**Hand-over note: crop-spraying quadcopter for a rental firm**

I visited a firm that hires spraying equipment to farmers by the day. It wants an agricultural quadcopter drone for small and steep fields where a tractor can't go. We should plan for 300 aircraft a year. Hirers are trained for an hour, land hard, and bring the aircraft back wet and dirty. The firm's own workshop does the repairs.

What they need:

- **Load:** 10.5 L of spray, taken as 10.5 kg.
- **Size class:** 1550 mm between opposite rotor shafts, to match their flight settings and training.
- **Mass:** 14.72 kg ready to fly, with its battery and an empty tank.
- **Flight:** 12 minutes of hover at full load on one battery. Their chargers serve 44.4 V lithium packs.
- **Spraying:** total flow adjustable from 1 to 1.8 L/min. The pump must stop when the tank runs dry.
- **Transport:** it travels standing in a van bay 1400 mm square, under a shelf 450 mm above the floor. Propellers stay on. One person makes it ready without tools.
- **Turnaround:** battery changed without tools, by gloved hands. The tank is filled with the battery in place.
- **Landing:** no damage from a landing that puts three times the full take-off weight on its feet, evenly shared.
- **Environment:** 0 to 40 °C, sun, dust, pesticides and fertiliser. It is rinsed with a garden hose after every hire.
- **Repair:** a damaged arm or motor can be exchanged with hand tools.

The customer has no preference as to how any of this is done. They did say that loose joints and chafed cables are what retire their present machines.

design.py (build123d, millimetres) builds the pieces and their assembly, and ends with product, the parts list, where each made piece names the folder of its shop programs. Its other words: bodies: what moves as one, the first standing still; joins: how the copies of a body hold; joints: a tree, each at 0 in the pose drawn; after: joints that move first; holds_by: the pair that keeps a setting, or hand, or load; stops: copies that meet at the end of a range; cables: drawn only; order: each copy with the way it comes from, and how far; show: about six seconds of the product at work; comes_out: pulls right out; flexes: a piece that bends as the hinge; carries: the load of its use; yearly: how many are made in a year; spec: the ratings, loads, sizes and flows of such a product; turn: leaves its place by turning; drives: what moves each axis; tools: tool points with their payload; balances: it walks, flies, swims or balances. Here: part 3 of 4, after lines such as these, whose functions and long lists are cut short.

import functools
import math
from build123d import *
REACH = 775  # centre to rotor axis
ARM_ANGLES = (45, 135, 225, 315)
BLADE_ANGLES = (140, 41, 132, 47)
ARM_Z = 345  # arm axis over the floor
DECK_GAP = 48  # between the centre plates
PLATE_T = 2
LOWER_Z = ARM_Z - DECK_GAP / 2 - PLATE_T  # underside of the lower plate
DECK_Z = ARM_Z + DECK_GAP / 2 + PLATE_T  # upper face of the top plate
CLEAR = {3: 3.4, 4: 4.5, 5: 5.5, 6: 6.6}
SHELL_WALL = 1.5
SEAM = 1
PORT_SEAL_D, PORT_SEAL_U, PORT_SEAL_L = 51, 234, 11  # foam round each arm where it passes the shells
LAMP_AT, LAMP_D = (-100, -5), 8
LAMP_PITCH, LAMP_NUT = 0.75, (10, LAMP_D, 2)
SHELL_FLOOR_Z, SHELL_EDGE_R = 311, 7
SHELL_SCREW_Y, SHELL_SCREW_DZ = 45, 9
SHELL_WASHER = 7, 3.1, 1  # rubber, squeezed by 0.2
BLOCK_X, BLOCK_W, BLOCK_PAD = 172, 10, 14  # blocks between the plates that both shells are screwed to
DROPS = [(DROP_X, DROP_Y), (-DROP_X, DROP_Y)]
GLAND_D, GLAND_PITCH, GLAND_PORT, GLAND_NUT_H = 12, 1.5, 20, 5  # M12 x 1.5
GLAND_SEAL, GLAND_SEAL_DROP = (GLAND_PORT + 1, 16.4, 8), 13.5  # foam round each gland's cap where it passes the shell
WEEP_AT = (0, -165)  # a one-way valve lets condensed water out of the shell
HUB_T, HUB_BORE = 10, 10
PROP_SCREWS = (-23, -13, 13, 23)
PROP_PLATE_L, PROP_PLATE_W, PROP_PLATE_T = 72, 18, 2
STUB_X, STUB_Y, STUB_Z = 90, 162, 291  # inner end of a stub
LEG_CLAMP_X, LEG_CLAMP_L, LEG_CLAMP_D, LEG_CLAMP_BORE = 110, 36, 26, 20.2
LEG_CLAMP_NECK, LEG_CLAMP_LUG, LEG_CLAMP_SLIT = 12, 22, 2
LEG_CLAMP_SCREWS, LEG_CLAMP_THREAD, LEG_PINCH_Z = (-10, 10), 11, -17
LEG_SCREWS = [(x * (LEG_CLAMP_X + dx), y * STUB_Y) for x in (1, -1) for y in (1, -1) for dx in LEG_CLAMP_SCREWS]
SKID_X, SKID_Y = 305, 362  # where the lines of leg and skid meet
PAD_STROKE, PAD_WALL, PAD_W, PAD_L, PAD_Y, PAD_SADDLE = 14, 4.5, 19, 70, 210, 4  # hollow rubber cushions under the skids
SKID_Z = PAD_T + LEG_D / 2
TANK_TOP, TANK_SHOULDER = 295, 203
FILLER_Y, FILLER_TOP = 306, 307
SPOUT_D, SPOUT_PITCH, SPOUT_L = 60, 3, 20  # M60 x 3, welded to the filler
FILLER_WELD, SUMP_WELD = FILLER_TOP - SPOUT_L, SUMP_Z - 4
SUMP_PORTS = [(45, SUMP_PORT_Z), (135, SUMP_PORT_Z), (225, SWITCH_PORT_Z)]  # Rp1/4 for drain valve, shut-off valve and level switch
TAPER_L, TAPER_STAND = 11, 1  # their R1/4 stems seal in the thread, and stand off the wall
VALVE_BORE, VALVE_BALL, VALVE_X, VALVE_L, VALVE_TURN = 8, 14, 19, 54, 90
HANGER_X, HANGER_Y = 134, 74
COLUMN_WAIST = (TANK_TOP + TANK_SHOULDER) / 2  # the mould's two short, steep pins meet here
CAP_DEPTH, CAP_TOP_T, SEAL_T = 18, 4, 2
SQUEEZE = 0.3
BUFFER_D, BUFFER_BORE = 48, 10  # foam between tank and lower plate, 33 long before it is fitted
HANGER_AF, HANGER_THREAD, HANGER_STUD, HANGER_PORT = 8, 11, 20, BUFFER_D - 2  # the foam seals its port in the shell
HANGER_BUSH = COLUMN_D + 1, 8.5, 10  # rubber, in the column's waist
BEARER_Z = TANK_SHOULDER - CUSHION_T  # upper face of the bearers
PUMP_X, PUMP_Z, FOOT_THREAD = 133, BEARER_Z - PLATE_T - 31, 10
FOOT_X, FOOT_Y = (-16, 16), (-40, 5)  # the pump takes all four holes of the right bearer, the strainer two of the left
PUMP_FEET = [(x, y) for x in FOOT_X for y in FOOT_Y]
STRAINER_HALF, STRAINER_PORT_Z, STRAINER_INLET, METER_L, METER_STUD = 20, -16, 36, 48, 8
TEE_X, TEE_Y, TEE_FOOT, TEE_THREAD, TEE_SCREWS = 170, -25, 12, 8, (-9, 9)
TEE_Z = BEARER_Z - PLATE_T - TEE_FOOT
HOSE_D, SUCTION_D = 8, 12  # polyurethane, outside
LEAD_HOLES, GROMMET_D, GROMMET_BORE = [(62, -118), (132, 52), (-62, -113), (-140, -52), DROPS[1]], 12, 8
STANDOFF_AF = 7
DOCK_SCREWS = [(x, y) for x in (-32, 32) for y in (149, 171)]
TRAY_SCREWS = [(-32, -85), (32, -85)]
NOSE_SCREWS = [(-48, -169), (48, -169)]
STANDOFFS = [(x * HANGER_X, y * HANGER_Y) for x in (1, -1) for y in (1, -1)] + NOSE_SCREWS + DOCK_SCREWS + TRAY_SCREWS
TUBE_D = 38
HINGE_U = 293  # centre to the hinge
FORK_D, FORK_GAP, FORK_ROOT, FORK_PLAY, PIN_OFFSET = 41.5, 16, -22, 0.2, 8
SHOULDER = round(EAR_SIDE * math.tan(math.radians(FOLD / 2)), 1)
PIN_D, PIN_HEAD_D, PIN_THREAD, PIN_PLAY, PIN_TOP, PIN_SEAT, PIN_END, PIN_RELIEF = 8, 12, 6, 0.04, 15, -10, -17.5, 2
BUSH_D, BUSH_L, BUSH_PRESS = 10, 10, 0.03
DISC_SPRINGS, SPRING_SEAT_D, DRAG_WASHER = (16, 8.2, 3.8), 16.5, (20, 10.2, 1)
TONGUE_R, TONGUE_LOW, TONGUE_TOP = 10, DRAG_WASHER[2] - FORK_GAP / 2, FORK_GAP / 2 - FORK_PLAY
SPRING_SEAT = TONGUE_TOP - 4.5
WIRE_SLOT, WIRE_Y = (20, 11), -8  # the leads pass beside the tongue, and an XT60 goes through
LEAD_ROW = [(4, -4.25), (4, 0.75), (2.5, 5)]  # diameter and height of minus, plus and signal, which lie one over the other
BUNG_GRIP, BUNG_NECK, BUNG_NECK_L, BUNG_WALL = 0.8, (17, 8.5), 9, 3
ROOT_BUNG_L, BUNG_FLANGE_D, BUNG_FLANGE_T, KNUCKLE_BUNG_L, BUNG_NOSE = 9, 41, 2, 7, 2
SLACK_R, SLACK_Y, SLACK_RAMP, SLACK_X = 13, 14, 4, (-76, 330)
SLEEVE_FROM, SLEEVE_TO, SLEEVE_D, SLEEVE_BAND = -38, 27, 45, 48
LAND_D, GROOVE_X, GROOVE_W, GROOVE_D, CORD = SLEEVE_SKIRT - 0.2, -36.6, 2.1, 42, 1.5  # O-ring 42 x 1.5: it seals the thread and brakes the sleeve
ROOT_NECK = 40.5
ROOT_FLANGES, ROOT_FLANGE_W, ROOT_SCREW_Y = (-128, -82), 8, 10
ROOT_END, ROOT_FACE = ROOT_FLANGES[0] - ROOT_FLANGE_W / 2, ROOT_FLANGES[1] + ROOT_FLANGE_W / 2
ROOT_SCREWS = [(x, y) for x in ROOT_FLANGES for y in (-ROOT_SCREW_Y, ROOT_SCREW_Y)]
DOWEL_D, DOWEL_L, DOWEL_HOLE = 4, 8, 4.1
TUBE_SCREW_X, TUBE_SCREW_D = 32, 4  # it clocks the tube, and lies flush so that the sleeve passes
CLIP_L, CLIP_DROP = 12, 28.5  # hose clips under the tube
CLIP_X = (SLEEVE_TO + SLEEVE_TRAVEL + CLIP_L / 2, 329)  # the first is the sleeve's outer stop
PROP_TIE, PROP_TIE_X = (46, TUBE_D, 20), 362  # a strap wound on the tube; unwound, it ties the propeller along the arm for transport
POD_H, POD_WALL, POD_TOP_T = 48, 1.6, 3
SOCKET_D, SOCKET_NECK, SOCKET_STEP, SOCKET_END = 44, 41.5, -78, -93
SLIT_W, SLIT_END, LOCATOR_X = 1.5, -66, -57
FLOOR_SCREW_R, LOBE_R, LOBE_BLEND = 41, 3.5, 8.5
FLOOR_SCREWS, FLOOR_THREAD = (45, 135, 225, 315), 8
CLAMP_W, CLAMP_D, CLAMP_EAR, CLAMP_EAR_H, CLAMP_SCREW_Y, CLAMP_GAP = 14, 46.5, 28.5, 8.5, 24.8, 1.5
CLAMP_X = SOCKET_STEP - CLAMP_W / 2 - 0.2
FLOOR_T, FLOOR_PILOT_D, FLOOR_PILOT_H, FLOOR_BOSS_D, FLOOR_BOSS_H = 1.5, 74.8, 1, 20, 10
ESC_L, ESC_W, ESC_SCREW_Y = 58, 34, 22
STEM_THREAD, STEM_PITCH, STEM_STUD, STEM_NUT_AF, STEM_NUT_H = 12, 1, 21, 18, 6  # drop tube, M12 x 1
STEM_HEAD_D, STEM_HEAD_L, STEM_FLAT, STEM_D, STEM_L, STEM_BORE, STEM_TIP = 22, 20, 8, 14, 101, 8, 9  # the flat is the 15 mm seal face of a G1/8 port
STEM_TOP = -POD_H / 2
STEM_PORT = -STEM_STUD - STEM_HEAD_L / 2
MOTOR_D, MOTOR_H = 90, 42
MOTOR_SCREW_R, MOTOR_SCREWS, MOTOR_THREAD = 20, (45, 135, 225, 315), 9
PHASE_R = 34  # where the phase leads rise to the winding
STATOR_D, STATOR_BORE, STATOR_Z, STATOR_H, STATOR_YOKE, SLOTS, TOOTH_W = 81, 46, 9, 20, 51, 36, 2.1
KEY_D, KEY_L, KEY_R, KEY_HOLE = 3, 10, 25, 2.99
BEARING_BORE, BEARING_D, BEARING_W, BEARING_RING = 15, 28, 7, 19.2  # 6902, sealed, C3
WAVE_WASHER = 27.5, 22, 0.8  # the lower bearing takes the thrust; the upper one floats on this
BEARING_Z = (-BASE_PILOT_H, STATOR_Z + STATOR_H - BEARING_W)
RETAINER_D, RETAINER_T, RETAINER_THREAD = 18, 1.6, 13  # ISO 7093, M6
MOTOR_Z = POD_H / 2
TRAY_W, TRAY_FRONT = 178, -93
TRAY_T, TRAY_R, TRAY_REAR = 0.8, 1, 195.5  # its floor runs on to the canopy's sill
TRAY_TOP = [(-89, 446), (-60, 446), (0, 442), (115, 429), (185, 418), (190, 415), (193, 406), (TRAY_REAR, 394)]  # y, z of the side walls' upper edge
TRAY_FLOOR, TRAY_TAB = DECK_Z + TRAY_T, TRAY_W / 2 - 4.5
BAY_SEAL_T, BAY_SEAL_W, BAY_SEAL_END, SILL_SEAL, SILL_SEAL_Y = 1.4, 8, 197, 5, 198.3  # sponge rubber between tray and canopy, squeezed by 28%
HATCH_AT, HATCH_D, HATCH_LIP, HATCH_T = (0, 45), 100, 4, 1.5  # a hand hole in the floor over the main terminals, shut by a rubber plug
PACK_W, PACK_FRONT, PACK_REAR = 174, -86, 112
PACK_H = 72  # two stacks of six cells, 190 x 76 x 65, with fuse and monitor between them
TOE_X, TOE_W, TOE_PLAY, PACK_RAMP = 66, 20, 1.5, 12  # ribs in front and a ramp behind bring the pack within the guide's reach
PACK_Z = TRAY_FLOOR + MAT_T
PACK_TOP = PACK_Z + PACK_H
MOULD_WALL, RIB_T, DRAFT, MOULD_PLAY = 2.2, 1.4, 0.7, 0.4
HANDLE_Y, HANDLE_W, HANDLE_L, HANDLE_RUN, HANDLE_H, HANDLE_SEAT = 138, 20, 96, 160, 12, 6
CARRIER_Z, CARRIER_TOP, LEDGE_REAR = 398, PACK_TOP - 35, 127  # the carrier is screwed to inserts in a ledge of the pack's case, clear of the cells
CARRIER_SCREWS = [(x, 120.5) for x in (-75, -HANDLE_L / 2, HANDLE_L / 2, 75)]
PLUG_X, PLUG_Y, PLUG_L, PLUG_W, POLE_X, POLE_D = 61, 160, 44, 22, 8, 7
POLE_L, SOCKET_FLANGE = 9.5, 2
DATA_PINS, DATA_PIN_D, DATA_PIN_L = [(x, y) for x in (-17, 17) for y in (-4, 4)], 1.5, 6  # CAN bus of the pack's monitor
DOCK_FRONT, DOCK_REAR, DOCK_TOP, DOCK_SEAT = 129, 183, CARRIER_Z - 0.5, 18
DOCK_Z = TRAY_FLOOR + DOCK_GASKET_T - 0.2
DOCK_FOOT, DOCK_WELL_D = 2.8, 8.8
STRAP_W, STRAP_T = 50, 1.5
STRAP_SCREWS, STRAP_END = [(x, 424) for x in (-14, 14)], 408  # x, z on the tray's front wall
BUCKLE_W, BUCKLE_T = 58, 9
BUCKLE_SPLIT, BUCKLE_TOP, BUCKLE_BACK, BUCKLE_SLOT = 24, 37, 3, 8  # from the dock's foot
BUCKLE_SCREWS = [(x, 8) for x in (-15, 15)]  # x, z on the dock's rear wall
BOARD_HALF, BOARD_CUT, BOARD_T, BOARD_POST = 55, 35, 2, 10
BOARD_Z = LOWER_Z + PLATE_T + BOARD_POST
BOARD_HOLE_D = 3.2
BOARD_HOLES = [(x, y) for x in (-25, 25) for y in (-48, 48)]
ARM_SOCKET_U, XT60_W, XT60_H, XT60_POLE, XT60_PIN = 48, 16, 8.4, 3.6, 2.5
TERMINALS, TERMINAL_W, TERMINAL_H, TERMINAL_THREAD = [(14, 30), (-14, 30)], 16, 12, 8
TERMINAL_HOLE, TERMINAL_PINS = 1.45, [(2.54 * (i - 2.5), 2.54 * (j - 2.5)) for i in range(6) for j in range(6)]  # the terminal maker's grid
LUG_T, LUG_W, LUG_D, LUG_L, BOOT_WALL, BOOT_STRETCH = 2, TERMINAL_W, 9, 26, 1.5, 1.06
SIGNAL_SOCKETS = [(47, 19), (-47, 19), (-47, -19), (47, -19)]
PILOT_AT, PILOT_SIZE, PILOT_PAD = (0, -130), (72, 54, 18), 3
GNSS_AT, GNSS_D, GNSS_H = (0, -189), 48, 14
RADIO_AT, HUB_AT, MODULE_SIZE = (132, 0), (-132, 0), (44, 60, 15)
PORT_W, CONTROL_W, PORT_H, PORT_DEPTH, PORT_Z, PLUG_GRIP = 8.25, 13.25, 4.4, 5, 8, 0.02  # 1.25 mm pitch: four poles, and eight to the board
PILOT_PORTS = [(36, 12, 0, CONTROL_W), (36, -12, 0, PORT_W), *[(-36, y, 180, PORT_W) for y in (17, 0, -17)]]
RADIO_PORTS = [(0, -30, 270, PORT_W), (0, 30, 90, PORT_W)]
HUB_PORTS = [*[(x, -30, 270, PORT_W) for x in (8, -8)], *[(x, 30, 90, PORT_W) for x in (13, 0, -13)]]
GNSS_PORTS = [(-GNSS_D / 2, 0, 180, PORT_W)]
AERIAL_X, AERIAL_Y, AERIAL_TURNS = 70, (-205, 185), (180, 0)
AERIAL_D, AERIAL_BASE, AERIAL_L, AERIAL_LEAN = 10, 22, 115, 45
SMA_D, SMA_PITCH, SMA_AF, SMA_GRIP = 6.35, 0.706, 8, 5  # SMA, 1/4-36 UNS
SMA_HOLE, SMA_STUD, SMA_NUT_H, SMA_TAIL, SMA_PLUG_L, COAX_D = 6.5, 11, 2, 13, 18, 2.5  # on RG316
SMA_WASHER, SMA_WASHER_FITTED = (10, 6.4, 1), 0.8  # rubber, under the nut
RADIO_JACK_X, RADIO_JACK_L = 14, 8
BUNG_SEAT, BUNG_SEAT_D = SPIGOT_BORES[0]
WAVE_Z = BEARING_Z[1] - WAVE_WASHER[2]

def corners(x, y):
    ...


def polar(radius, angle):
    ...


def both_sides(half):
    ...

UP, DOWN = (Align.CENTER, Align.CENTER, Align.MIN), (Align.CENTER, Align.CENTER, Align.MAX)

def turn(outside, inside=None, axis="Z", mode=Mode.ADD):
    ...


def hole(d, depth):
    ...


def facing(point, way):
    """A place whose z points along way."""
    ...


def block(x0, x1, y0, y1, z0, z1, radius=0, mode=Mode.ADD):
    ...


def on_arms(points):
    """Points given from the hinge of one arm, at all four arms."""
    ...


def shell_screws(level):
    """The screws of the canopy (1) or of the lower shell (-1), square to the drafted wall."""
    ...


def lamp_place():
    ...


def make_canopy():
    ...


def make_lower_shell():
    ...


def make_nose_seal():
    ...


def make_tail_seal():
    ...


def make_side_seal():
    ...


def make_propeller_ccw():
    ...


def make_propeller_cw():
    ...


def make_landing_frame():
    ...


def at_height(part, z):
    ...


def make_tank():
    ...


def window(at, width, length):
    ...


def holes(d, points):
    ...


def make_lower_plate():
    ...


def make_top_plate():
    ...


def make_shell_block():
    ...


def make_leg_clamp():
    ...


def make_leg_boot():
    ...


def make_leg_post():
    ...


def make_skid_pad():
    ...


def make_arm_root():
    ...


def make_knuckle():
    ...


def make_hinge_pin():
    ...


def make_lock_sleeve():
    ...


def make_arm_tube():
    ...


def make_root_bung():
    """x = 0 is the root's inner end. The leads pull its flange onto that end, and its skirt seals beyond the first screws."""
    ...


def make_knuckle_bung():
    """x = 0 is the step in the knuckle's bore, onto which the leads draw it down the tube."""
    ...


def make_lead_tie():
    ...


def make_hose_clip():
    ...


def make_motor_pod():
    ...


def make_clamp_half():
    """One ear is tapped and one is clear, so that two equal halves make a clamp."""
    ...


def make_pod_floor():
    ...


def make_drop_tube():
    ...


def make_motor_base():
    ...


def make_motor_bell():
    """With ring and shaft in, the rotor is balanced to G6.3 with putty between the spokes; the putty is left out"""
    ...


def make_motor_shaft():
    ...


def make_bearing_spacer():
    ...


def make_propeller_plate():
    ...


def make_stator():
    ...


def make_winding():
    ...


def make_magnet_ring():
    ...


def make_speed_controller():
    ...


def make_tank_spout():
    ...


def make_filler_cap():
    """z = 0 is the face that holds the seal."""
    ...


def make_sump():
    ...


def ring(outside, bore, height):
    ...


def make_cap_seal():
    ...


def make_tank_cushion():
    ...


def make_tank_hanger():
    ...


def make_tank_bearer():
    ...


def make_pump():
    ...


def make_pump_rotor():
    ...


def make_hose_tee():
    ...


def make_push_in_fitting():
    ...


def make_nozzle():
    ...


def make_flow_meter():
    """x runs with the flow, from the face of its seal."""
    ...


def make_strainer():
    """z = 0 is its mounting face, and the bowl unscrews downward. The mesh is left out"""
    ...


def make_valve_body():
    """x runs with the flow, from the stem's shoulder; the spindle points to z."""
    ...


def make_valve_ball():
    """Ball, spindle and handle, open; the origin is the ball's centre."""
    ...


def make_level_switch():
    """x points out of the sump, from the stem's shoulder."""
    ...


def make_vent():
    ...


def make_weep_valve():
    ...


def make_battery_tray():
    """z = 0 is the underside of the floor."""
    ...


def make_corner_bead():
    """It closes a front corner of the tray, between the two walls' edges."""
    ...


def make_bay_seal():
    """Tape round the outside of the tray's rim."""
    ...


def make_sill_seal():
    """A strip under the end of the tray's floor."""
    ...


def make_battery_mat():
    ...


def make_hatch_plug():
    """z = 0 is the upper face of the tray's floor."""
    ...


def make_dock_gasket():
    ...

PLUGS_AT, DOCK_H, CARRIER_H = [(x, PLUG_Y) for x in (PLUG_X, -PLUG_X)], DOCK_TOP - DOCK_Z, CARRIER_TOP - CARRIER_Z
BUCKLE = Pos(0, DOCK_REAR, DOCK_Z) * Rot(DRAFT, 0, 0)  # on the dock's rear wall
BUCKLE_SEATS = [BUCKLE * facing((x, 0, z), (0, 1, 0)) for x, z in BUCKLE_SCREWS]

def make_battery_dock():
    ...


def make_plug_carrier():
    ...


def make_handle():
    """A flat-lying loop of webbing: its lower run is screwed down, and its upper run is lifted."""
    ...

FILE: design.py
def make_battery():
    side, ledge, toe = PACK_W / 2, CARRIER_Z - PACK_Z, TRAY_FRONT + TRAY_T + TOE_PLAY
    with BuildPart() as pack:
        block(-side, side, PACK_FRONT, PACK_REAR, 0, PACK_H, 5)
        fillet(pack.faces().sort_by(Axis.Z)[-1].edges(), 3)
        block(-side, side, PACK_REAR - 10, LEDGE_REAR, 0, ledge, 3)
        with BuildSketch(Plane.YZ):
            Polygon((LEDGE_REAR - PACK_RAMP / 2, 0), (LEDGE_REAR, 0), (LEDGE_REAR, PACK_RAMP), align=None)
        extrude(amount=side, both=True, mode=Mode.SUBTRACT)
        for x in (-TOE_X, TOE_X):
            with BuildSketch(Plane.YZ.offset(x)):
                Polygon((PACK_FRONT, 0), (PACK_FRONT, PACK_H - 3), (toe, PACK_H - PACK_RAMP), (toe, PACK_RAMP), align=None)
            extrude(amount=TOE_W / 2, both=True)
        with Locations(*[(x, y, ledge) for x, y in CARRIER_SCREWS]):
            hole(3, 9)
    return pack.part


def make_battery_socket():
    """The live side is sunk: the dock's pins enter from below. The open cups on top are for the charger, and are not joined to it: they hang on the pack's charge switch."""
    top = CARRIER_H + 1
    with BuildPart() as socket:
        block(-PLUG_L / 2, PLUG_L / 2, -PLUG_W / 2, PLUG_W / 2, 0, top, 2)
        block(-PLUG_L / 2, PLUG_L / 2, -PLUG_W / 2 - SOCKET_FLANGE, PLUG_W / 2 + SOCKET_FLANGE, 0, SOCKET_FLANGE, 2)
        with Locations(*[facing((x, 0, 0), (0, 0, -1)) for x in (-POLE_X, POLE_X)]):
            hole(POLE_D + 0.04, POLE_L + 1)
        with Locations(*[facing((x, y, 0), (0, 0, -1)) for x, y in DATA_PINS]):
            hole(DATA_PIN_D + 0.04, DATA_PIN_L + 1)
        with Locations((-POLE_X, 0, top), (POLE_X, 0, top)):
            hole(10, 4)
    return socket.part


def make_dock_plug():
    with BuildPart() as plug:
        block(-PLUG_L / 2, PLUG_L / 2, -PLUG_W / 2, PLUG_W / 2, -DOCK_SEAT, 0, 2)
        with Locations((-POLE_X, 0), (POLE_X, 0)):
            Cylinder(POLE_D / 2, POLE_L, align=UP)
        chamfer(at_height(plug, POLE_L), 1)
        with Locations(*DATA_PINS):
            Cylinder(DATA_PIN_D / 2, DATA_PIN_L, align=UP)
    return plug.part


def webbing(points):
    """A strap whose inner face runs through points (y, z), clockwise."""
    with BuildPart() as strap:
        with BuildSketch(Plane.YZ):
            for a, b in zip(points, points[1:]):
                a, b = Vector(a), Vector(b)
                out = Vector(0, 0, 1).cross(b - a).normalized() * STRAP_T
                Polygon(a, b, b + out, a + out, align=None)
            for before, here, after in zip(points, points[1:], points[2:]):
                outs = [Vector(0, 0, 1).cross(Vector(q) - Vector(p)).normalized() for p, q in ((before, here), (here, after))]
                rim = [Vector(here) + way.normalized() * STRAP_T for way in (outs[0], outs[0] + outs[1], outs[1])]
                with BuildLine():
                    Polyline(rim[2], here, rim[0])
                    ThreePointArc(*rim)
                make_face()
        extrude(amount=STRAP_W / 2, both=True)
    return strap.part


STRAP_Y, BUCKLE_Y = TRAY_FRONT + TRAY_T + STRAP_T, (BUCKLE_T - STRAP_T) / 2  # the strap's inner face at its two ends


def make_strap():
    with BuildPart() as strap:
        add(webbing([(STRAP_Y, STRAP_END), (STRAP_Y, PACK_TOP + STRAP_T)]))
        with Locations(*[facing((x, STRAP_Y, z), (0, 1, 0)) for x, z in STRAP_SCREWS]):
            hole(CLEAR[4], STRAP_T)
    return strap.part


def make_strap_flap():
    ends = [tuple((BUCKLE * Pos(0, BUCKLE_Y, z)).position)[1:] for z in (BUCKLE_TOP + 1, BUCKLE_TOP - BUCKLE_SLOT)]
    return webbing([(STRAP_Y, PACK_TOP), (PACK_REAR, PACK_TOP), *ends])


def make_buckle_socket():
    with BuildPart() as socket:
        block(-BUCKLE_W / 2, BUCKLE_W / 2, 0, BUCKLE_T, 0, BUCKLE_SPLIT, 3)
        with Locations(*[facing((x, BUCKLE_T, z), (0, 1, 0)) for x, z in BUCKLE_SCREWS]):
            hole(CLEAR[4], BUCKLE_T)
            hole(DOCK_WELL_D, BUCKLE_T - BUCKLE_BACK)
        with Locations(*[facing((x, 0, BUCKLE_SPLIT - 8), (0, -1, 0)) for x in (-BUCKLE_W / 2 - 2, BUCKLE_W / 2 + 2)]):  # for finger and thumb
            hole(13, BUCKLE_T)
    return socket.part


def make_buckle_plug():
    """The strap is drawn tight through its ladder lock. Its prongs in the socket are left out"""
    with BuildPart() as plug:
        block(-BUCKLE_W / 2, BUCKLE_W / 2, 0, BUCKLE_T, BUCKLE_SPLIT, BUCKLE_TOP, 3)
        block(-STRAP_W / 2, STRAP_W / 2, BUCKLE_Y, BUCKLE_Y + STRAP_T, BUCKLE_TOP - BUCKLE_SLOT, BUCKLE_TOP, mode=Mode.SUBTRACT)
    return plug.part


# ================================================================ electrics
BOARD_OUTLINE = both_sides([(BOARD_CUT, -BOARD_HALF), (BOARD_HALF, -BOARD_CUT), (BOARD_HALF, BOARD_CUT), (BOARD_CUT, BOARD_HALF)])


def make_power_board():
    with BuildPart() as board:
        with BuildSketch():
            Polygon(*BOARD_OUTLINE, align=None)
            holes(BOARD_HOLE_D, BOARD_HOLES)
            with PolarLocations(ARM_SOCKET_U, len(ARM_ANGLES), ARM_ANGLES[0]):
                holes(XT60_PIN + 0.2, [(0, XT60_POLE), (0, -XT60_POLE)])
            with Locations(*TERMINALS):
                holes(TERMINAL_HOLE, TERMINAL_PINS)
        extrude(amount=BOARD_T)
    return board.part


def xt60_section(inset):
    """The keyed outline of an XT60 connector."""
    with BuildSketch(Plane.YZ) as section:
        with Locations((0, XT60_H / 2)):
            Rectangle(XT60_W - 2 * inset, XT60_H - 2 * inset)
        chamfer(section.vertices().group_by(Axis.X)[-1], 2.2 - inset / 2)
    return section.sketch


def make_arm_socket():
    with BuildPart() as socket:
        extrude(xt60_section(0), amount=15, dir=(1, 0, 0))
        extrude(xt60_section(1).moved(Pos(8, 0, 0)), amount=7, dir=(1, 0, 0), mode=Mode.SUBTRACT)
        with Locations((0, XT60_POLE, XT60_H / 2), (0, -XT60_POLE, XT60_H / 2)):
            Cylinder(XT60_PIN / 2, XT60_H / 2 + BOARD_T + 1, align=DOWN)
    return socket.part


def make_arm_plug():
    with BuildPart() as plug:
        extrude(xt60_section(0), amount=14, dir=(1, 0, 0))
        extrude(xt60_section(1 - PLUG_GRIP / 2), amount=6.8, dir=(-1, 0, 0))
    return plug.part


def make_main_terminal():
    with BuildPart() as terminal:
        Box(TERMINAL_W, TERMINAL_W, TERMINAL_H, align=UP)
        with Locations(*TERMINAL_PINS):
            Cylinder(TERMINAL_HOLE / 2 + 0.015, BOARD_T + 1, align=DOWN)
        with Locations((0, 0, TERMINAL_H)):
            hole(TERMINAL_THREAD, TERMINAL_H - 1)
    return terminal.part


def make_cable_lug():
    with BuildPart() as lug:
        block(-LUG_W / 2, LUG_W / 2, -LUG_W / 2, LUG_L / 2 + 1, 0, LUG_T, 6)
        with Locations(facing((0, LUG_L, LUG_D / 2), (0, 1, 0))):
            Cylinder(LUG_D / 2, LUG_L - TERMINAL_W / 2 - 2, align=DOWN)
        with Locations((0, 0, LUG_T)):
            hole(TERMINAL_THREAD + 0.4, LUG_T)
    return lug.part


def make_terminal_boot():
    """A rubber hood over terminal, screw and lug, down to the board."""
    grip, top = TERMINAL_W / 2 / BOOT_STRETCH, TERMINAL_H + LUG_D + 0.5
    with BuildPart() as boot:
        block(-grip - BOOT_WALL, grip + BOOT_WALL, -grip - BOOT_WALL, LUG_L, 0, top + BOOT_WALL, BOOT_WALL)
        block(-grip, grip, -grip, grip, 0, top, mode=Mode.SUBTRACT)
        block(-grip, grip, 0, LUG_L, TERMINAL_H - 0.5, top, mode=Mode.SUBTRACT)
        block(-TERMINAL_W, TERMINAL_W, grip + BOOT_WALL, LUG_L, 0, TERMINAL_H - 0.5, mode=Mode.SUBTRACT)
    return boot.part


def port_places(ports):
    """x points out of each socket."""
    return [Location((x, y, PORT_Z), (0, 0, angle)) for x, y, angle, _ in ports]


def plug_nose(width):
    with BuildPart() as nose:
        block(-PORT_DEPTH, 0, -width / 2, width / 2, -PORT_H / 2, PORT_H / 2)
        block(-PORT_DEPTH, 0, 1, 2.5, PORT_H / 2, PORT_H / 2 + 0.8)  # key
    return nose.part


def signal_plug(width):
    with BuildPart() as plug:
        add(plug_nose(width + PLUG_GRIP))
        block(0, 6, -width / 2 - 0.5, width / 2 + 0.5, -PORT_H / 2 - 0.5, PORT_H / 2 + 1, 1)
    return plug.part


def make_lead_plug():
    return signal_plug(PORT_W)


def make_control_plug():
    return signal_plug(CONTROL_W)


def sockets(ports):
    return [place * plug_nose(width) for place, (*_, width) in zip(port_places(ports), ports)]


def module(size, ports):
    width, length, height = size
    with BuildPart() as case:
        block(-width / 2, width / 2, -length / 2, length / 2, 0, height, 3)
        chamfer(case.faces().sort_by(Axis.Z)[-1].edges(), 1.2)
        add(sockets(ports), mode=Mode.SUBTRACT)
    return case.part


def make_flight_controller():
    return module(PILOT_SIZE, PILOT_PORTS)


def make_bus_hub():
    return module(MODULE_SIZE, HUB_PORTS)


def radio_jacks():
    """The ends of the radio's jacks, for the aerials at nose and tail."""
    return [facing((RADIO_JACK_X, end * (MODULE_SIZE[1] / 2 + RADIO_JACK_L), PORT_Z), (0, end, 0)) for end in (-1, 1)]


def make_radio():
    with BuildPart() as radio:
        add(module(MODULE_SIZE, RADIO_PORTS))
        with Locations((0, 0, MODULE_SIZE[2])):  # fan
            hole(28, 4)
            Cylinder(6, 4, align=DOWN)
            with PolarLocations(9.5, 7):
                Box(8, 1, 4, align=DOWN)
        with Locations(*radio_jacks()):
            Cylinder(SMA_D / 2, RADIO_JACK_L, align=DOWN)
    return radio.part


def make_aerial_plug():
    """z = 0 is the end of the jack that it is screwed on."""
    with BuildPart() as plug:
        with BuildSketch(Plane.XY.offset(-SMA_GRIP)):
            RegularPolygon(SMA_AF / 2, 6, major_radius=False)
        extrude(amount=SMA_GRIP + 3)
        Cylinder(COAX_D / 2 + 1, SMA_PLUG_L - SMA_GRIP, align=UP)
        hole(SMA_D, SMA_GRIP)
    return plug.part


def make_aerial_jack():
    """z = 0 is the face of its flange, on the inside of the shell."""
    with BuildPart() as jack:
        turn([(-SMA_STUD, SMA_D), (0, SMA_D), (0, COAX_D + 2), (SMA_TAIL, COAX_D + 2)])
        with BuildSketch():
            RegularPolygon(SMA_AF / 2, 6, major_radius=False)
        extrude(amount=SMA_NUT_H)
    return jack.part


def make_aerial():
    """z = 0 is the end of its jack."""
    knuckle = (0, 0, SMA_GRIP - AERIAL_BASE)
    with BuildPart() as whip:
        turn([(0, AERIAL_D - 1), (AERIAL_L - 2, AERIAL_D - 3), (AERIAL_L, AERIAL_D - 6)])
    with BuildPart() as aerial:
        turn([(knuckle[2], AERIAL_D - 1), (-SMA_GRIP, AERIAL_D - 1), (-SMA_GRIP, AERIAL_D), (SMA_GRIP, AERIAL_D)])
        with Locations(Location(knuckle, (0, 180 - AERIAL_LEAN, 0))):
            Sphere(AERIAL_D / 2 + 0.5)
            add(whip.part)
        with Locations((0, 0, SMA_GRIP)):
            hole(SMA_D, SMA_GRIP)
    return aerial.part


def make_satellite_receiver():
    with BuildPart() as puck:
        Cylinder(GNSS_D / 2, GNSS_H, align=UP)
        fillet(puck.edges().sort_by(Axis.Z)[-1], 3)
        block(-GNSS_D / 2, 0, -8, 8, 0, GNSS_H - 2)
        add(sockets(GNSS_PORTS), mode=Mode.SUBTRACT)
    return puck.part


def make_damping_pad():
    with BuildPart() as pad:
        with BuildSketch():
            RectangleRounded(PILOT_SIZE[0] - 6, PILOT_SIZE[1] - 6, 4)
            window((0, 0), PILOT_SIZE[0] - 30, PILOT_SIZE[1] - 30)
        extrude(amount=PILOT_PAD)
    return pad.part

def make_status_lamp():
    with BuildPart() as lamp:
        turn([(-14, LAMP_D), (0.1, LAMP_D), (0.1, 12), (1, 12), (2.5, 7)])
    return lamp.part


def make_grommet():
    with BuildPart() as grommet:
        lip, flange = [(-2, GROMMET_D - 1), (0, GROMMET_D + 1.2)], [(PLATE_T, GROMMET_D + 3), (PLATE_T + 1.5, GROMMET_D + 3)]
        turn([*lip, (0, GROMMET_D), (PLATE_T, GROMMET_D), *flange], [(-2, GROMMET_BORE), (PLATE_T + 1.5, GROMMET_BORE)])
    return grommet.part


# ================================================================ standard parts
def screw(kind, d, length):
    """ISO 4762 cap screw or ISO 7380 button screw."""
    if kind == "cap":
        head_d, head_h = {3: 5.5, 4: 7, 5: 8.5}[d], d
        head = [(0, head_d), (0.9 * head_h, head_d), (head_h, 0.9 * head_d)]
    else:
        head_d, head_h = {3: 5.7, 4: 7.6, 5: 9.5, 6: 10.5, 8: 14}[d], 0.55 * d
        head = [(0, head_d), (0.15 * head_h, head_d), (0.4 * head_h, 0.9 * head_d), (head_h, 0.55 * head_d)]
    with BuildPart() as piece:
        turn([(-length, 0.78 * d), (0.12 * d - length, d), (0, d)] + head)
        with BuildSketch(Plane.XY.offset(head_h)):
            RegularPolygon((0.4 if kind == "cap" else 0.32) * d, 6, major_radius=False)
        extrude(amount=-0.55 * head_h, mode=Mode.SUBTRACT)
    return piece.part


def hexagon(across_flats, bore, height):
    """A nut or a tapped standoff."""
    with BuildPart() as piece:
        with BuildSketch():
            RegularPolygon(across_flats / 2, 6, major_radius=False)
            Circle(bore / 2, mode=Mode.SUBTRACT)
        extrude(amount=height)
    return piece.part


def dowel(d, length):
    with BuildPart() as pin:
        turn([(0, 0.8 * d), (0.1 * d, d), (length - 0.1 * d, d), (length, 0.8 * d)])
    return pin.part


def stud(d, length):
    with BuildPart() as rod:
        turn([(-length, 0.78 * d), (0.12 * d - length, d), (0, d)])
    return rod.part


def set_screw(d, length):
    with BuildPart() as piece:
        add(stud(d, length))
        with BuildSketch():
            RegularPolygon(d / 4, 6, major_radius=False)
        extrude(amount=-0.4 * length, mode=Mode.SUBTRACT)
    return piece.part


def gland():
    with BuildPart() as piece:
        turn([(-8, GLAND_D), (5.5, GLAND_D), (5.5, 16.8), (16.5, 16.8), (22, GLAND_D)], [(-8, 6.5), (22, 6.5)])
        with BuildSketch():
            RegularPolygon(7.5, 6, major_radius=False)
            Circle(GLAND_D / 2 - 1, mode=Mode.SUBTRACT)
        extrude(amount=3.5)
    return piece.part


def o_ring(bore, cord):
    with BuildPart() as piece:
        Torus((bore + cord) / 2, cord / 2)
    return piece.part


# ================================================================ places
FLIP = Rot(180, 0, 0)
ALONG_X = Rot(0, 90, 0)  # turns a piece's z onto x
ARMS = [Rot(0, 0, angle) * Pos(0, 0, ARM_Z) for angle in ARM_ANGLES]
HINGES = [arm * Pos(HINGE_U, 0, 0) for arm in ARMS]
PIVOTS = [hinge * Pos(0, PIN_OFFSET, 0) for hinge in HINGES]
PODS = [arm * Pos(REACH, 0, 0) for arm in ARMS]
MOTORS = [pod * Pos(0, 0, MOTOR_Z) for pod in PODS]
ROTORS = [motor * Rot(0, 0, blades - arm) for motor, blades, arm in zip(MOTORS, BLADE_ANGLES, ARM_ANGLES)]
STEMS = [pod * Pos(0, 0, STEM_TOP) for pod in PODS]
CLAMP_HALVES = [pod * Pos(CLAMP_X, 0, 0) * Rot(turned, 0, 0) * Plane.YZ.location for pod in PODS for turned in (0, 180)]
LEG_CLAMPS = [Location((x, y, STUB_Z), (0, 0, 0 if y > 0 else 180)) for x, y in corners(LEG_CLAMP_X, STUB_Y)]
BOARD_TOP = BOARD_Z + BOARD_T
FILLER_SEAT = FILLER_TOP + SEAL_T - SQUEEZE
PILOT, GNSS, RADIO, HUB = Pos(*PILOT_AT, DECK_Z + PILOT_PAD), Pos(*GNSS_AT, DECK_Z), Pos(*RADIO_AT, DECK_Z), Pos(*HUB_AT, DECK_Z)
MODULES = [("Flight controller-1", PILOT, PILOT_PORTS), ("Radio-1", RADIO, RADIO_PORTS), ("Bus hub-1", HUB, HUB_PORTS), ("Satellite receiver-1", GNSS, GNSS_PORTS)]
PORTS = [(name, place * port) for name, place, ports in MODULES for port in port_places(ports)]
DRAIN, SHUT_OFF, SWITCH = [Rot(0, 0, angle) * Pos(SPOUT_D / 2 + TAPER_STAND, 0, SUMP_WELD + z) * Rot(turned, 0, 0) for (angle, z), turned in zip(SUMP_PORTS, (90, -90, 0))]
BALLS = [valve * Pos(VALVE_X, 0, 0) for valve in (DRAIN, SHUT_OFF)]
STRAINER = Pos(-PUMP_X, FOOT_Y[1], BEARER_Z - PLATE_T)
METER = STRAINER * Pos(0, -STRAINER_HALF, STRAINER_PORT_Z) * Rot(0, 0, -90)
HANGERS = corners(HANGER_X, HANGER_Y)
SHELL_INSIDE_Z = SHELL_FLOOR_Z + SHELL_WALL
AERIALS = [Location((AERIAL_X, y, SHELL_INSIDE_Z), (0, 0, turned)) for y, turned in zip(AERIAL_Y, AERIAL_TURNS)]
RADIO_JACKS = [RADIO * jack for jack in radio_jacks()]
NECK_ENDS = ROOT_END - BUNG_FLANGE_T - BUNG_NECK_L, BUNG_SEAT + KNUCKLE_BUNG_L + BUNG_NECK_L  # of the two bungs, from the hinge
TIES_X = NECK_ENDS[0] + BUNG_NECK_L / 2, NECK_ENDS[1] - BUNG_NECK_L / 2
STRAP_SEATS = [facing((x, STRAP_Y, z), (0, 1, 0)) for x, z in STRAP_SCREWS]


def copies(piece, places, *within):
    """The piece at each place, or at each of the places within each."""
    return [place * inner * piece for place in places for inner in within or [Pos()]]


def at(points, z, turned=Pos()):
    return [Pos(x, y, z) * turned for x, y in points]


if __name__ == "__main__":
    m3x8, m4x10 = screw("button", 3, 8), screw("button", 4, 10)
    m3x6, m4x8 = screw("button", 3, 6), screw("button", 4, 8)
    bearer, bell, plate, seam = make_tank_bearer(), make_motor_bell(), make_propeller_plate(), Pos(0, 0, ARM_Z - SEAM / 2)
    assembly = Compound(children=[
        Pos(0, 0, LOWER_Z) * make_lower_plate(),  # Lower plate-1
        Pos(0, 0, DECK_Z - PLATE_T) * make_top_plate(),  # Top plate-1
        make_canopy(),  # Canopy-1
        make_lower_shell(),  # Lower shell-1
        seam * make_nose_seal(),  # Nose seal-1
        seam * make_tail_seal(),  # Tail seal-1
        *copies(make_side_seal(), [seam, seam * Rot(0, 180, 0)]),  # Side seal
        *copies(ring(PORT_SEAL_D, ROOT_NECK - 0.4, PORT_SEAL_L), ARMS, Pos(PORT_SEAL_U, 0, 0) * ALONG_X),  # Port seal
        *copies(make_shell_block(), [Location((x, y, ARM_Z), (0, 0, 0 if x > 0 else 180)) for x, y in corners(BLOCK_X, SHELL_SCREW_Y)]),  # Shell block
        *copies(m3x8, at(corners(BLOCK_X, SHELL_SCREW_Y), LOWER_Z, FLIP) + at(corners(BLOCK_X, SHELL_SCREW_Y), DECK_Z)),  # Block screw
        *copies(ring(*SHELL_WASHER), shell_screws(-1) + shell_screws(1)),  # Shell washer
        *copies(m3x8, shell_screws(-1) + shell_screws(1), Pos(0, 0, SHELL_WASHER[2] - 0.2)),  # Shell screw
        *copies(hexagon(STANDOFF_AF, 4, DECK_GAP), at(STANDOFFS, LOWER_Z + PLATE_T)),  # Standoff
        *copies(m4x10, at(NOSE_SCREWS + DOCK_SCREWS + TRAY_SCREWS, LOWER_Z, FLIP) + at(HANGERS + NOSE_SCREWS, DECK_Z) + at(TRAY_SCREWS, TRAY_FLOOR)),  # Standoff screw
        *copies(make_grommet(), at(LEAD_HOLES, DECK_Z - PLATE_T)),  # Grommet
        *copies(gland(), at(DROPS, LOWER_Z, FLIP)),  # Cable gland
        *copies(hexagon(15, GLAND_D, GLAND_NUT_H), at(DROPS, LOWER_Z + PLATE_T)),  # Gland nut
        *copies(ring(*GLAND_SEAL), at(DROPS, LOWER_Z - GLAND_SEAL_DROP)),  # Gland seal
        Pos(*WEEP_AT, SHELL_INSIDE_Z) * make_weep_valve(),  # Weep valve-1

        *copies(make_landing_frame(), [Pos(), Rot(0, 0, 180)]),  # Landing frame
        *copies(make_skid_pad(), at(corners(SKID_X, PAD_Y), SKID_Z, Rot(0, 0, 90))),  # Skid pad
        *copies(make_leg_clamp(), LEG_CLAMPS),  # Leg clamp
        *copies(make_leg_boot(), at(corners(LEG_CLAMP_X, STUB_Y), SHELL_INSIDE_Z)),  # Leg boot
        *copies(make_leg_post(), at(corners(LEG_CLAMP_X, STUB_Y), LOWER_Z + PLATE_T)),  # Leg post
        *copies(screw("cap", 5, 60), at(LEG_SCREWS, DECK_Z)),  # Leg screw
        *copies(screw("cap", 4, 12), LEG_CLAMPS, *[facing((x, LEG_CLAMP_NECK / 2, LEG_PINCH_Z), (0, 1, 0)) for x in LEG_CLAMP_SCREWS]),  # Pinch screw

        *copies(make_arm_root(), HINGES),  # Arm root
        *copies(dowel(DOWEL_D, DOWEL_L), HINGES, *[Pos(x, 0, z - ARM_Z) for z in (LOWER_Z, DECK_Z - DOWEL_L) for x in ROOT_FLANGES]),  # Root dowel
        *copies(screw("cap", 4, 10), at(on_arms(ROOT_SCREWS), LOWER_Z, FLIP) + at(on_arms(ROOT_SCREWS), DECK_Z)),  # Root screw
        *copies(make_hinge_pin(), PIVOTS),  # Hinge pin
        *copies(make_knuckle(), HINGES),  # Knuckle
        *copies(ring(BUSH_D + BUSH_PRESS, PIN_D + 0.01, BUSH_L), PIVOTS, Pos(0, 0, TONGUE_LOW)),  # Hinge bush
        *copies(ring(*DISC_SPRINGS), PIVOTS, Pos(0, 0, SPRING_SEAT)),  # Disc springs
        *copies(ring(*DRAG_WASHER), PIVOTS, Pos(0, 0, -FORK_GAP / 2)),  # Friction washer
        *copies(o_ring(GROOVE_D, CORD), HINGES, Pos(GROOVE_X + GROOVE_W / 2, 0, 0) * ALONG_X),  # Sleeve O-ring
        *copies(make_lock_sleeve(), HINGES),  # Lock sleeve
        *copies(make_arm_tube(), HINGES),  # Arm tube
        *copies(make_hose_clip(), HINGES, *[Pos(x, 0, 0) for x in CLIP_X]),  # Hose clip
        *copies(ring(*PROP_TIE), HINGES, Pos(PROP_TIE_X, 0, 0) * ALONG_X),  # Propeller tie
        *copies(set_screw(TUBE_SCREW_D, 4), HINGES, Pos(TUBE_SCREW_X, 0, 0.2 - TUBE_D / 2) * FLIP),  # Tube screw
        *copies(make_root_bung(), HINGES, Pos(ROOT_END, 0, 0)),  # Root bung
        *copies(make_knuckle_bung(), HINGES, Pos(BUNG_SEAT, 0, 0)),  # Knuckle bung
        *copies(make_lead_tie(), HINGES, *[Pos(x, WIRE_Y, 0) for x in TIES_X]),  # Lead tie

        *copies(make_motor_pod(), PODS),  # Motor pod
        *copies(make_clamp_half(), CLAMP_HALVES),  # Clamp half
        *copies(screw("cap", 3, 16), CLAMP_HALVES, facing((CLAMP_SCREW_Y, CLAMP_EAR_H, 0), (0, 1, 0))),  # Clamp screw
        *copies(screw("button", 3, 5), PODS, Pos(LOCATOR_X, 0, -SOCKET_D / 2) * FLIP),  # Locating screw
        *copies(make_pod_floor(), PODS, Pos(0, 0, -POD_H / 2)),  # Pod floor
        *copies(m3x8, PODS, *at([polar(FLOOR_SCREW_R, angle) for angle in FLOOR_SCREWS], -POD_H / 2 - FLOOR_T, FLIP)),  # Floor screw
        *copies(make_speed_controller(), PODS, Pos(0, 0, FLOOR_PILOT_H - POD_H / 2)),  # Speed controller
        *copies(screw("cap", 3, 5), PODS, *at([(0, ESC_SCREW_Y), (0, -ESC_SCREW_Y)], FLOOR_PILOT_H + 2 - POD_H / 2)),  # Controller screw
        *copies(make_drop_tube(), STEMS),  # Drop tube
        *copies(hexagon(STEM_NUT_AF, STEM_THREAD, STEM_NUT_H), PODS, Pos(0, 0, -POD_H / 2 - FLOOR_T - FLOOR_BOSS_H - STEM_NUT_H)),  # Lock nut
        *copies(make_push_in_fitting(), STEMS, facing((-STEM_FLAT, 0, STEM_PORT), (-1, 0, 0))),  # Hose fitting
        *copies(make_nozzle(), STEMS, Pos(0, 0, STEM_TIP - 1 - STEM_L)),  # Nozzle

        *copies(make_motor_base(), MOTORS),  # Motor base
        *copies(m4x10, MOTORS, *at([polar(MOTOR_SCREW_R, angle) for angle in MOTOR_SCREWS], -POD_TOP_T, FLIP)),  # Motor screw
        *copies(dowel(KEY_D, KEY_L), MOTORS, Pos(-KEY_R, 0, STATOR_Z - 6)),  # Stator key
        *copies(make_stator(), MOTORS),  # Stator
        *copies(make_winding(), MOTORS),  # Winding
        *copies(ring(BEARING_D, BEARING_RING + 0.4, BEARING_W), MOTORS, *[Pos(0, 0, z) for z in BEARING_Z]),  # Bearing outer
        *copies(ring(BEARING_RING, BEARING_BORE, BEARING_W), ROTORS, *[Pos(0, 0, z) for z in BEARING_Z]),  # Bearing inner
        *copies(ring(*WAVE_WASHER), MOTORS, Pos(0, 0, WAVE_Z)),  # Wave washer
        *copies(make_bearing_spacer(), ROTORS, Pos(0, 0, BEARING_Z[0] + BEARING_W)),  # Bearing spacer
        *copies(make_motor_shaft(), ROTORS),  # Motor shaft
        *copies(bell, ROTORS[:2]),  # Motor bell
        *copies(bell, ROTORS[2:]),  # Front motor bell
        *copies(make_magnet_ring(), ROTORS),  # Magnet ring
        *copies(ring(RETAINER_D, 6.4, RETAINER_T), ROTORS, Pos(0, 0, BEARING_Z[0] - RETAINER_T)),  # Retainer
        *copies(screw("button", 6, 12), ROTORS, Pos(0, 0, BEARING_Z[0] - RETAINER_T) * FLIP),  # Retainer screw
        *copies(make_propeller_ccw(), ROTORS[0::2], Pos(0, 0, MOTOR_H)),  # Propeller CCW
        *copies(make_propeller_cw(), ROTORS[1::2], Pos(0, 0, MOTOR_H)),  # Propeller CW
        *copies(plate, ROTORS[:2], Pos(0, 0, MOTOR_H + HUB_T)),  # Propeller plate
        *copies(plate, ROTORS[2:], Pos(0, 0, MOTOR_H + HUB_T)),  # Front propeller plate
        *copies(screw("button", 4, 20), ROTORS, *[Pos(x, 0, MOTOR_H + HUB_T + PROP_PLATE_T) for x in PROP_SCREWS]),  # Propeller screw

        make_tank(),  # Tank-1
        Pos(0, FILLER_Y, FILLER_WELD) * make_tank_spout(),  # Tank spout-1
        Pos(0, 0, SUMP_WELD) * make_sump(),  # Sump-1
        *copies(make_tank_hanger(), at(HANGERS, BEARER_Z)),  # Tank hanger
        *copies(stud(4, HANGER_STUD), at(HANGERS, LOWER_Z + (PLATE_T + HANGER_STUD) / 2)),  # Hanger stud
        *copies(ring(BUFFER_D, BUFFER_BORE, LOWER_Z - TANK_TOP + SQUEEZE), at(HANGERS, TANK_TOP - SQUEEZE)),  # Tank buffer
        *copies(ring(*HANGER_BUSH), at(HANGERS, COLUMN_WAIST - HANGER_BUSH[2] / 2)),  # Hanger bush
        *copies(make_tank_cushion(), at(HANGERS, BEARER_Z)),  # Tank cushion
        *copies(bearer, [Pos(0, 0, BEARER_Z - PLATE_T), Pos(0, 0, BEARER_Z) * Rot(0, 180, 0)]),  # Tank bearer
        *copies(m4x10, at(HANGERS, BEARER_Z - PLATE_T, FLIP)),  # Hanger screw
        Pos(0, FILLER_Y, FILLER_SEAT) * make_filler_cap(),  # Filler cap-1
        Pos(0, FILLER_Y, FILLER_SEAT + CAP_TOP_T) * make_vent(),  # Vent-1
        Pos(0, FILLER_Y, FILLER_SEAT - SEAL_T) * make_cap_seal(),  # Cap seal-1
        *copies(make_valve_body(), [DRAIN, SHUT_OFF]),  # Valve body
        *copies(make_valve_ball(), [BALLS[0] * Rot(0, 0, VALVE_TURN), BALLS[1]]),  # Valve ball
        SWITCH * make_level_switch(),  # Level switch-1
        STRAINER * make_strainer(),  # Strainer-1
        *copies(m4x10, [STRAINER * Pos(x, 0, PLATE_T) for x in FOOT_X]),  # Strainer screw
        METER * make_flow_meter(),  # Flow meter-1
        Pos(PUMP_X, 0, PUMP_Z) * make_pump(),  # Pump-1
        Pos(PUMP_X, 0, PUMP_Z) * make_pump_rotor(),  # Pump rotor-1
        *copies(m4x10, at([(PUMP_X + x, y) for x, y in PUMP_FEET], BEARER_Z)),  # Pump screw
        *copies(make_hose_tee(), at([(TEE_X, TEE_Y), (-TEE_X, TEE_Y)], TEE_Z)),  # Hose tee
        *copies(m3x8, at([(x, TEE_Y + y) for x in (TEE_X, -TEE_X) for y in TEE_SCREWS], BEARER_Z)),  # Tee screw

        Pos(0, 0, DECK_Z) * make_battery_tray(),  # Battery tray-1
        *copies(make_corner_bead(), [Pos(0, 0, (DECK_Z + TRAY_TOP[0][1]) / 2)], Pos(), Rot(0, 180, 0)),  # Corner bead
        make_bay_seal(),  # Bay seal-1
        Pos(0, SILL_SEAL_Y, DECK_Z) * make_sill_seal(),  # Sill seal-1
        Pos(0, 0, TRAY_FLOOR) * make_battery_mat(),  # Battery mat-1
        Pos(*HATCH_AT, TRAY_FLOOR) * make_hatch_plug(),  # Hatch plug-1
        Pos(0, 0, TRAY_FLOOR) * make_dock_gasket(),  # Dock gasket-1
        Pos(0, 0, DOCK_Z) * make_battery_dock(),  # Battery dock-1
        *copies(screw("button", 4, 16), at(DOCK_SCREWS, DOCK_Z + DOCK_FOOT)),  # Dock screw
        *copies(make_dock_plug(), at(PLUGS_AT, DOCK_TOP)),  # Dock plug
        Pos(0, 0, PACK_Z) * make_battery(),  # Battery-1
        Pos(0, 0, CARRIER_Z) * make_plug_carrier(),  # Plug carrier-1
        *copies(make_battery_socket(), at(PLUGS_AT, CARRIER_Z)),  # Battery socket
        *copies(screw("button", 3, 22), at(CARRIER_SCREWS, CARRIER_TOP)),  # Carrier screw
        Pos(0, HANDLE_Y, CARRIER_TOP) * make_handle(),  # Handle-1
        *copies(screw("button", 4, 16), at([(x, HANDLE_Y) for x in (-HANDLE_L / 2, HANDLE_L / 2)], CARRIER_Z + HANDLE_SEAT, FLIP)),  # Handle screw
        *copies(hexagon(7, 4, 5), at([(x, HANDLE_Y) for x in (-HANDLE_L / 2, HANDLE_L / 2)], CARRIER_TOP + STRAP_T)),  # Handle nut
        make_strap(),  # Strap-1
        make_strap_flap(),  # Strap flap-1
        *copies(m4x8, STRAP_SEATS),  # Strap screw
        *copies(hexagon(7, 4, 5), STRAP_SEATS, Pos(0, 0, -STRAP_T - TRAY_T) * FLIP),  # Strap nut
        BUCKLE * make_buckle_socket(),  # Buckle socket-1
        BUCKLE * make_buckle_plug(),  # Buckle plug-1
        *copies(hexagon(7, 4, 5), BUCKLE_SEATS, Pos(0, 0, -MOULD_WALL) * FLIP),  # Buckle nut
        *copies(screw("button", 4, 12), BUCKLE_SEATS, Pos(0, 0, BUCKLE_BACK)),  # Buckle screw

        Pos(0, 0, BOARD_Z) * make_power_board(),  # Power board-1
        *copies(hexagon(5.5, 3, BOARD_POST), at(BOARD_HOLES, BOARD_Z - BOARD_POST)),  # Board post
        *copies(m3x6, at(BOARD_HOLES, LOWER_Z, FLIP)),  # Post screw
        *copies(m3x6, at(BOARD_HOLES, BOARD_TOP)),  # Board screw
        *copies(make_arm_socket(), ARMS, Pos(ARM_SOCKET_U, 0, BOARD_TOP - ARM_Z)),  # Arm socket
        *copies(make_arm_plug(), ARMS, Pos(ARM_SOCKET_U + 15, 0, BOARD_TOP - ARM_Z)),  # Arm plug
        *copies(make_main_terminal(), at(TERMINALS, BOARD_TOP)),  # Main terminal
        *copies(make_cable_lug(), at(TERMINALS, BOARD_TOP + TERMINAL_H)),  # Cable lug
        *copies(screw("button", TERMINAL_THREAD, 10), at(TERMINALS, BOARD_TOP + TERMINAL_H + LUG_T)),  # Terminal screw
        *copies(make_terminal_boot(), at(TERMINALS, BOARD_TOP)),  # Terminal boot
        Pos(*PILOT_AT, DECK_Z) * make_damping_pad(),  # Damping pad-1
        PILOT * make_flight_controller(),  # Flight controller-1
        GNSS * make_satellite_receiver(),  # Satellite receiver-1
        RADIO * make_radio(),  # Radio-1
        *copies(make_aerial_plug(), RADIO_JACKS),  # Aerial plug
        *copies(make_aerial_jack(), AERIALS),  # Aerial jack
        *copies(ring(*SMA_WASHER), AERIALS, Pos(0, 0, -SHELL_WALL - SMA_WASHER[2])),  # Aerial washer
        *copies(hexagon(SMA_AF, SMA_D, SMA_NUT_H), AERIALS, Pos(0, 0, -SHELL_WALL - SMA_WASHER_FITTED - SMA_NUT_H)),  # Aerial nut
        *copies(make_aerial(), AERIALS, Pos(0, 0, -SMA_STUD)),  # Aerial
        HUB * make_bus_hub(),  # Bus hub-1
        PORTS[0][1] * make_control_plug(),  # Control plug-1
        *copies(make_lead_plug(), [place for _, place in PORTS[1:]]),  # Lead plug
        lamp_place() * make_status_lamp(),  # Status lamp-1
        lamp_place() * Pos(0, 0, -SHELL_WALL - LAMP_NUT[2] - 0.02) * hexagon(*LAMP_NUT),  # Lamp nut-1
    ])


# ================================================================ product
FOUR = range(4)
BLACK_ANODISED, STEEL, BLACK = "black anodised", "stainless steel", "black plastic"
CANOPY_BLUE, TANK_WHITE, HOSE = "#93d4ee plastic", "#eef0f6 plastic", "#e8e6d8 plastic"
HANDED = {"Propeller": ["Propeller CCW-1", "Propeller CW-1", "Propeller CCW-2", "Propeller CW-2"],
          **{name: [f"{name}-1", f"{name}-2", f"Front {name.lower()}-1", f"Front {name.lower()}-2"] for name in ("Motor bell", "Propeller plate")}}


def each(name, arm, count=1):
    """The copies of a piece on one arm."""
    if name in HANDED:
        return [HANDED[name][arm]]
    return [f"{name}-{arm * count + n + 1}" for n in range(count)]


def run(name, first, last):
    return [f"{name}-{n}" for n in range(first, last + 1)]


def spot(place, x=0.0, y=0.0, z=0.0):
    return [round(v, 2) for v in (place * Pos(x, y, z)).position]


def way(place, x=0.0, y=0.0, z=0.0):
    return [round(v, 4) for v in (place * Pos(x, y, z)).position - place.position]


def made(name, material, finish, **more):
    return {name: {"folder": name.lower().replace(" ", "_"), "material": material, "finish": finish, **more}}


def bought(name, what, finish=STEEL, **more):
    return {name: {"bought": what, "finish": finish, **more}}


def thread(d, pitch, start, end, male=False):
    return {"male": male, "d": d, "pitch": pitch, "from": list(start), "to": list(end)}


def lead(d, finish, *points, radius=None):
    """A cable or hose along straights and arcs; each point is (body, place)."""
    radius, spots = radius or 3.4 * d, [Vector(*p) for _, p in points]
    through = [(points[0][0], spots[0], spots[1] - spots[0])]
    for (body, _), before, here, after in zip(points[1:], spots, spots[1:], spots[2:]):
        come, go = (here - before).normalized(), (after - here).normalized()
        half = math.radians(come.get_angle(go)) / 2
        if half < 0.02:
            through.append((body, here, come))
            continue
        reach = radius * math.tan(half)
        arc = [(here - come * reach, come), (here + (go - come).normalized() * radius * (1 / math.cos(half) - 1), come + go), (here + go * reach, go)]
        through += [(body, p, t) for p, t in (arc if half > 0.4 else arc[::2]) if (p - through[-1][1]).length > 2]
    if (spots[-1] - through[-1][1]).length < 2:
        through.pop()
    through.append((points[-1][0], spots[-1], spots[-1] - spots[-2]))
    return {"d": d, "finish": finish, "through": [[body, [round(v, 2) for v in p], [round(v, 3) for v in t.normalized()]] for body, p, t in through]}


def fixed(*points):
    return [("frame", p) for p in points]

def arm_leads(k):
    """Power and signal from the board to the speed controller, the motor's three phases, and the hose to the nozzle."""
    arm, hinge, pod, limb = ARMS[k], HINGES[k], PODS[k], f"arm {k + 1}"
    plug_z, signal = BOARD_TOP + XT60_H / 2 - ARM_Z, SIGNAL_SOCKETS[k]

    def waves(middle, z):
        ramp = 3 * SLACK_R - 2
        half = [(ramp + SLACK_RAMP, WIRE_Y), (ramp, SLACK_Y), (SLACK_R, SLACK_Y), (SLACK_R, -SLACK_Y)]
        return [spot(hinge, middle + x, y, z) for x, y in both_sides(half)[::-1]]

    def along_arm(z):
        """Through the root's bung, in waves to the fold, round the tongue and through the knuckle's bung to the pod."""
        return [*fixed(spot(hinge, NECK_ENDS[0], WIRE_Y, z), *waves(SLACK_X[0], z), spot(hinge, -PIN_D / 2, WIRE_Y, z)),
                *[(limb, p) for p in (*[spot(hinge, x, WIRE_Y, z) for x in (PIN_D / 2, SHOULDER, NECK_ENDS[1])], *waves(SLACK_X[1], z), spot(pod, -80, WIRE_Y, z), spot(pod, -50, 0, z), spot(pod, 4, 0, z))]]

    leads = [lead(d, colour, *fixed(spot(arm, ARM_SOCKET_U + 29, side * XT60_POLE, plug_z), spot(arm, 87, side * XT60_POLE, plug_z), spot(arm, 112, 13 + side * XT60_POLE, z),
                                    spot(hinge, NECK_ENDS[0] - 9, WIRE_Y, z)), *along_arm(z), radius=SLACK_R)
             for (d, z), side, colour in zip(LEAD_ROW, (-1, 1), ("black rubber", "red rubber"))]
    d, z = LEAD_ROW[2]
    leads.append(lead(d, "white rubber", *fixed((*signal, BOARD_TOP), (*signal, ARM_Z + 8), spot(hinge, NECK_ENDS[0] - 9, WIRE_Y, z)), *along_arm(z), radius=SLACK_R))
    leads += [lead(3, "black rubber", *[(limb, spot(pod, x, y, z)) for x, z in ((24, 10 - POD_H / 2), (24, -4), (PHASE_R, 12), (PHASE_R, MOTOR_Z + STATOR_Z - 4.5))]) for y in (-3.2, 0, 3.2)]
    side, end = math.copysign(1, arm.position.X + way(arm, 1)[0]), math.copysign(1, way(arm, 1)[1])
    leads.append(lead(HOSE_D, HOSE, *fixed((side * TEE_X, TEE_Y + end * 20, TEE_Z), (side * TEE_X, end * 140, TEE_Z), spot(arm, 262, 0, -85)),
                      (limb, spot(hinge, SLEEVE_TO + 5, 0, -58)), (limb, spot(hinge, CLIP_X[0] - 18, 0, -CLIP_DROP)), (limb, spot(hinge, CLIP_X[0], 0, -CLIP_DROP)), (limb, spot(hinge, CLIP_X[1] + 25, 0, -CLIP_DROP)),
                      (limb, spot(pod, -60, 0, STEM_TOP + STEM_PORT)), (limb, spot(pod, -STEM_FLAT - 20, 0, STEM_TOP + STEM_PORT))))
    return leads


def port(n, out=6):
    return spot(PORTS[n][1], out)
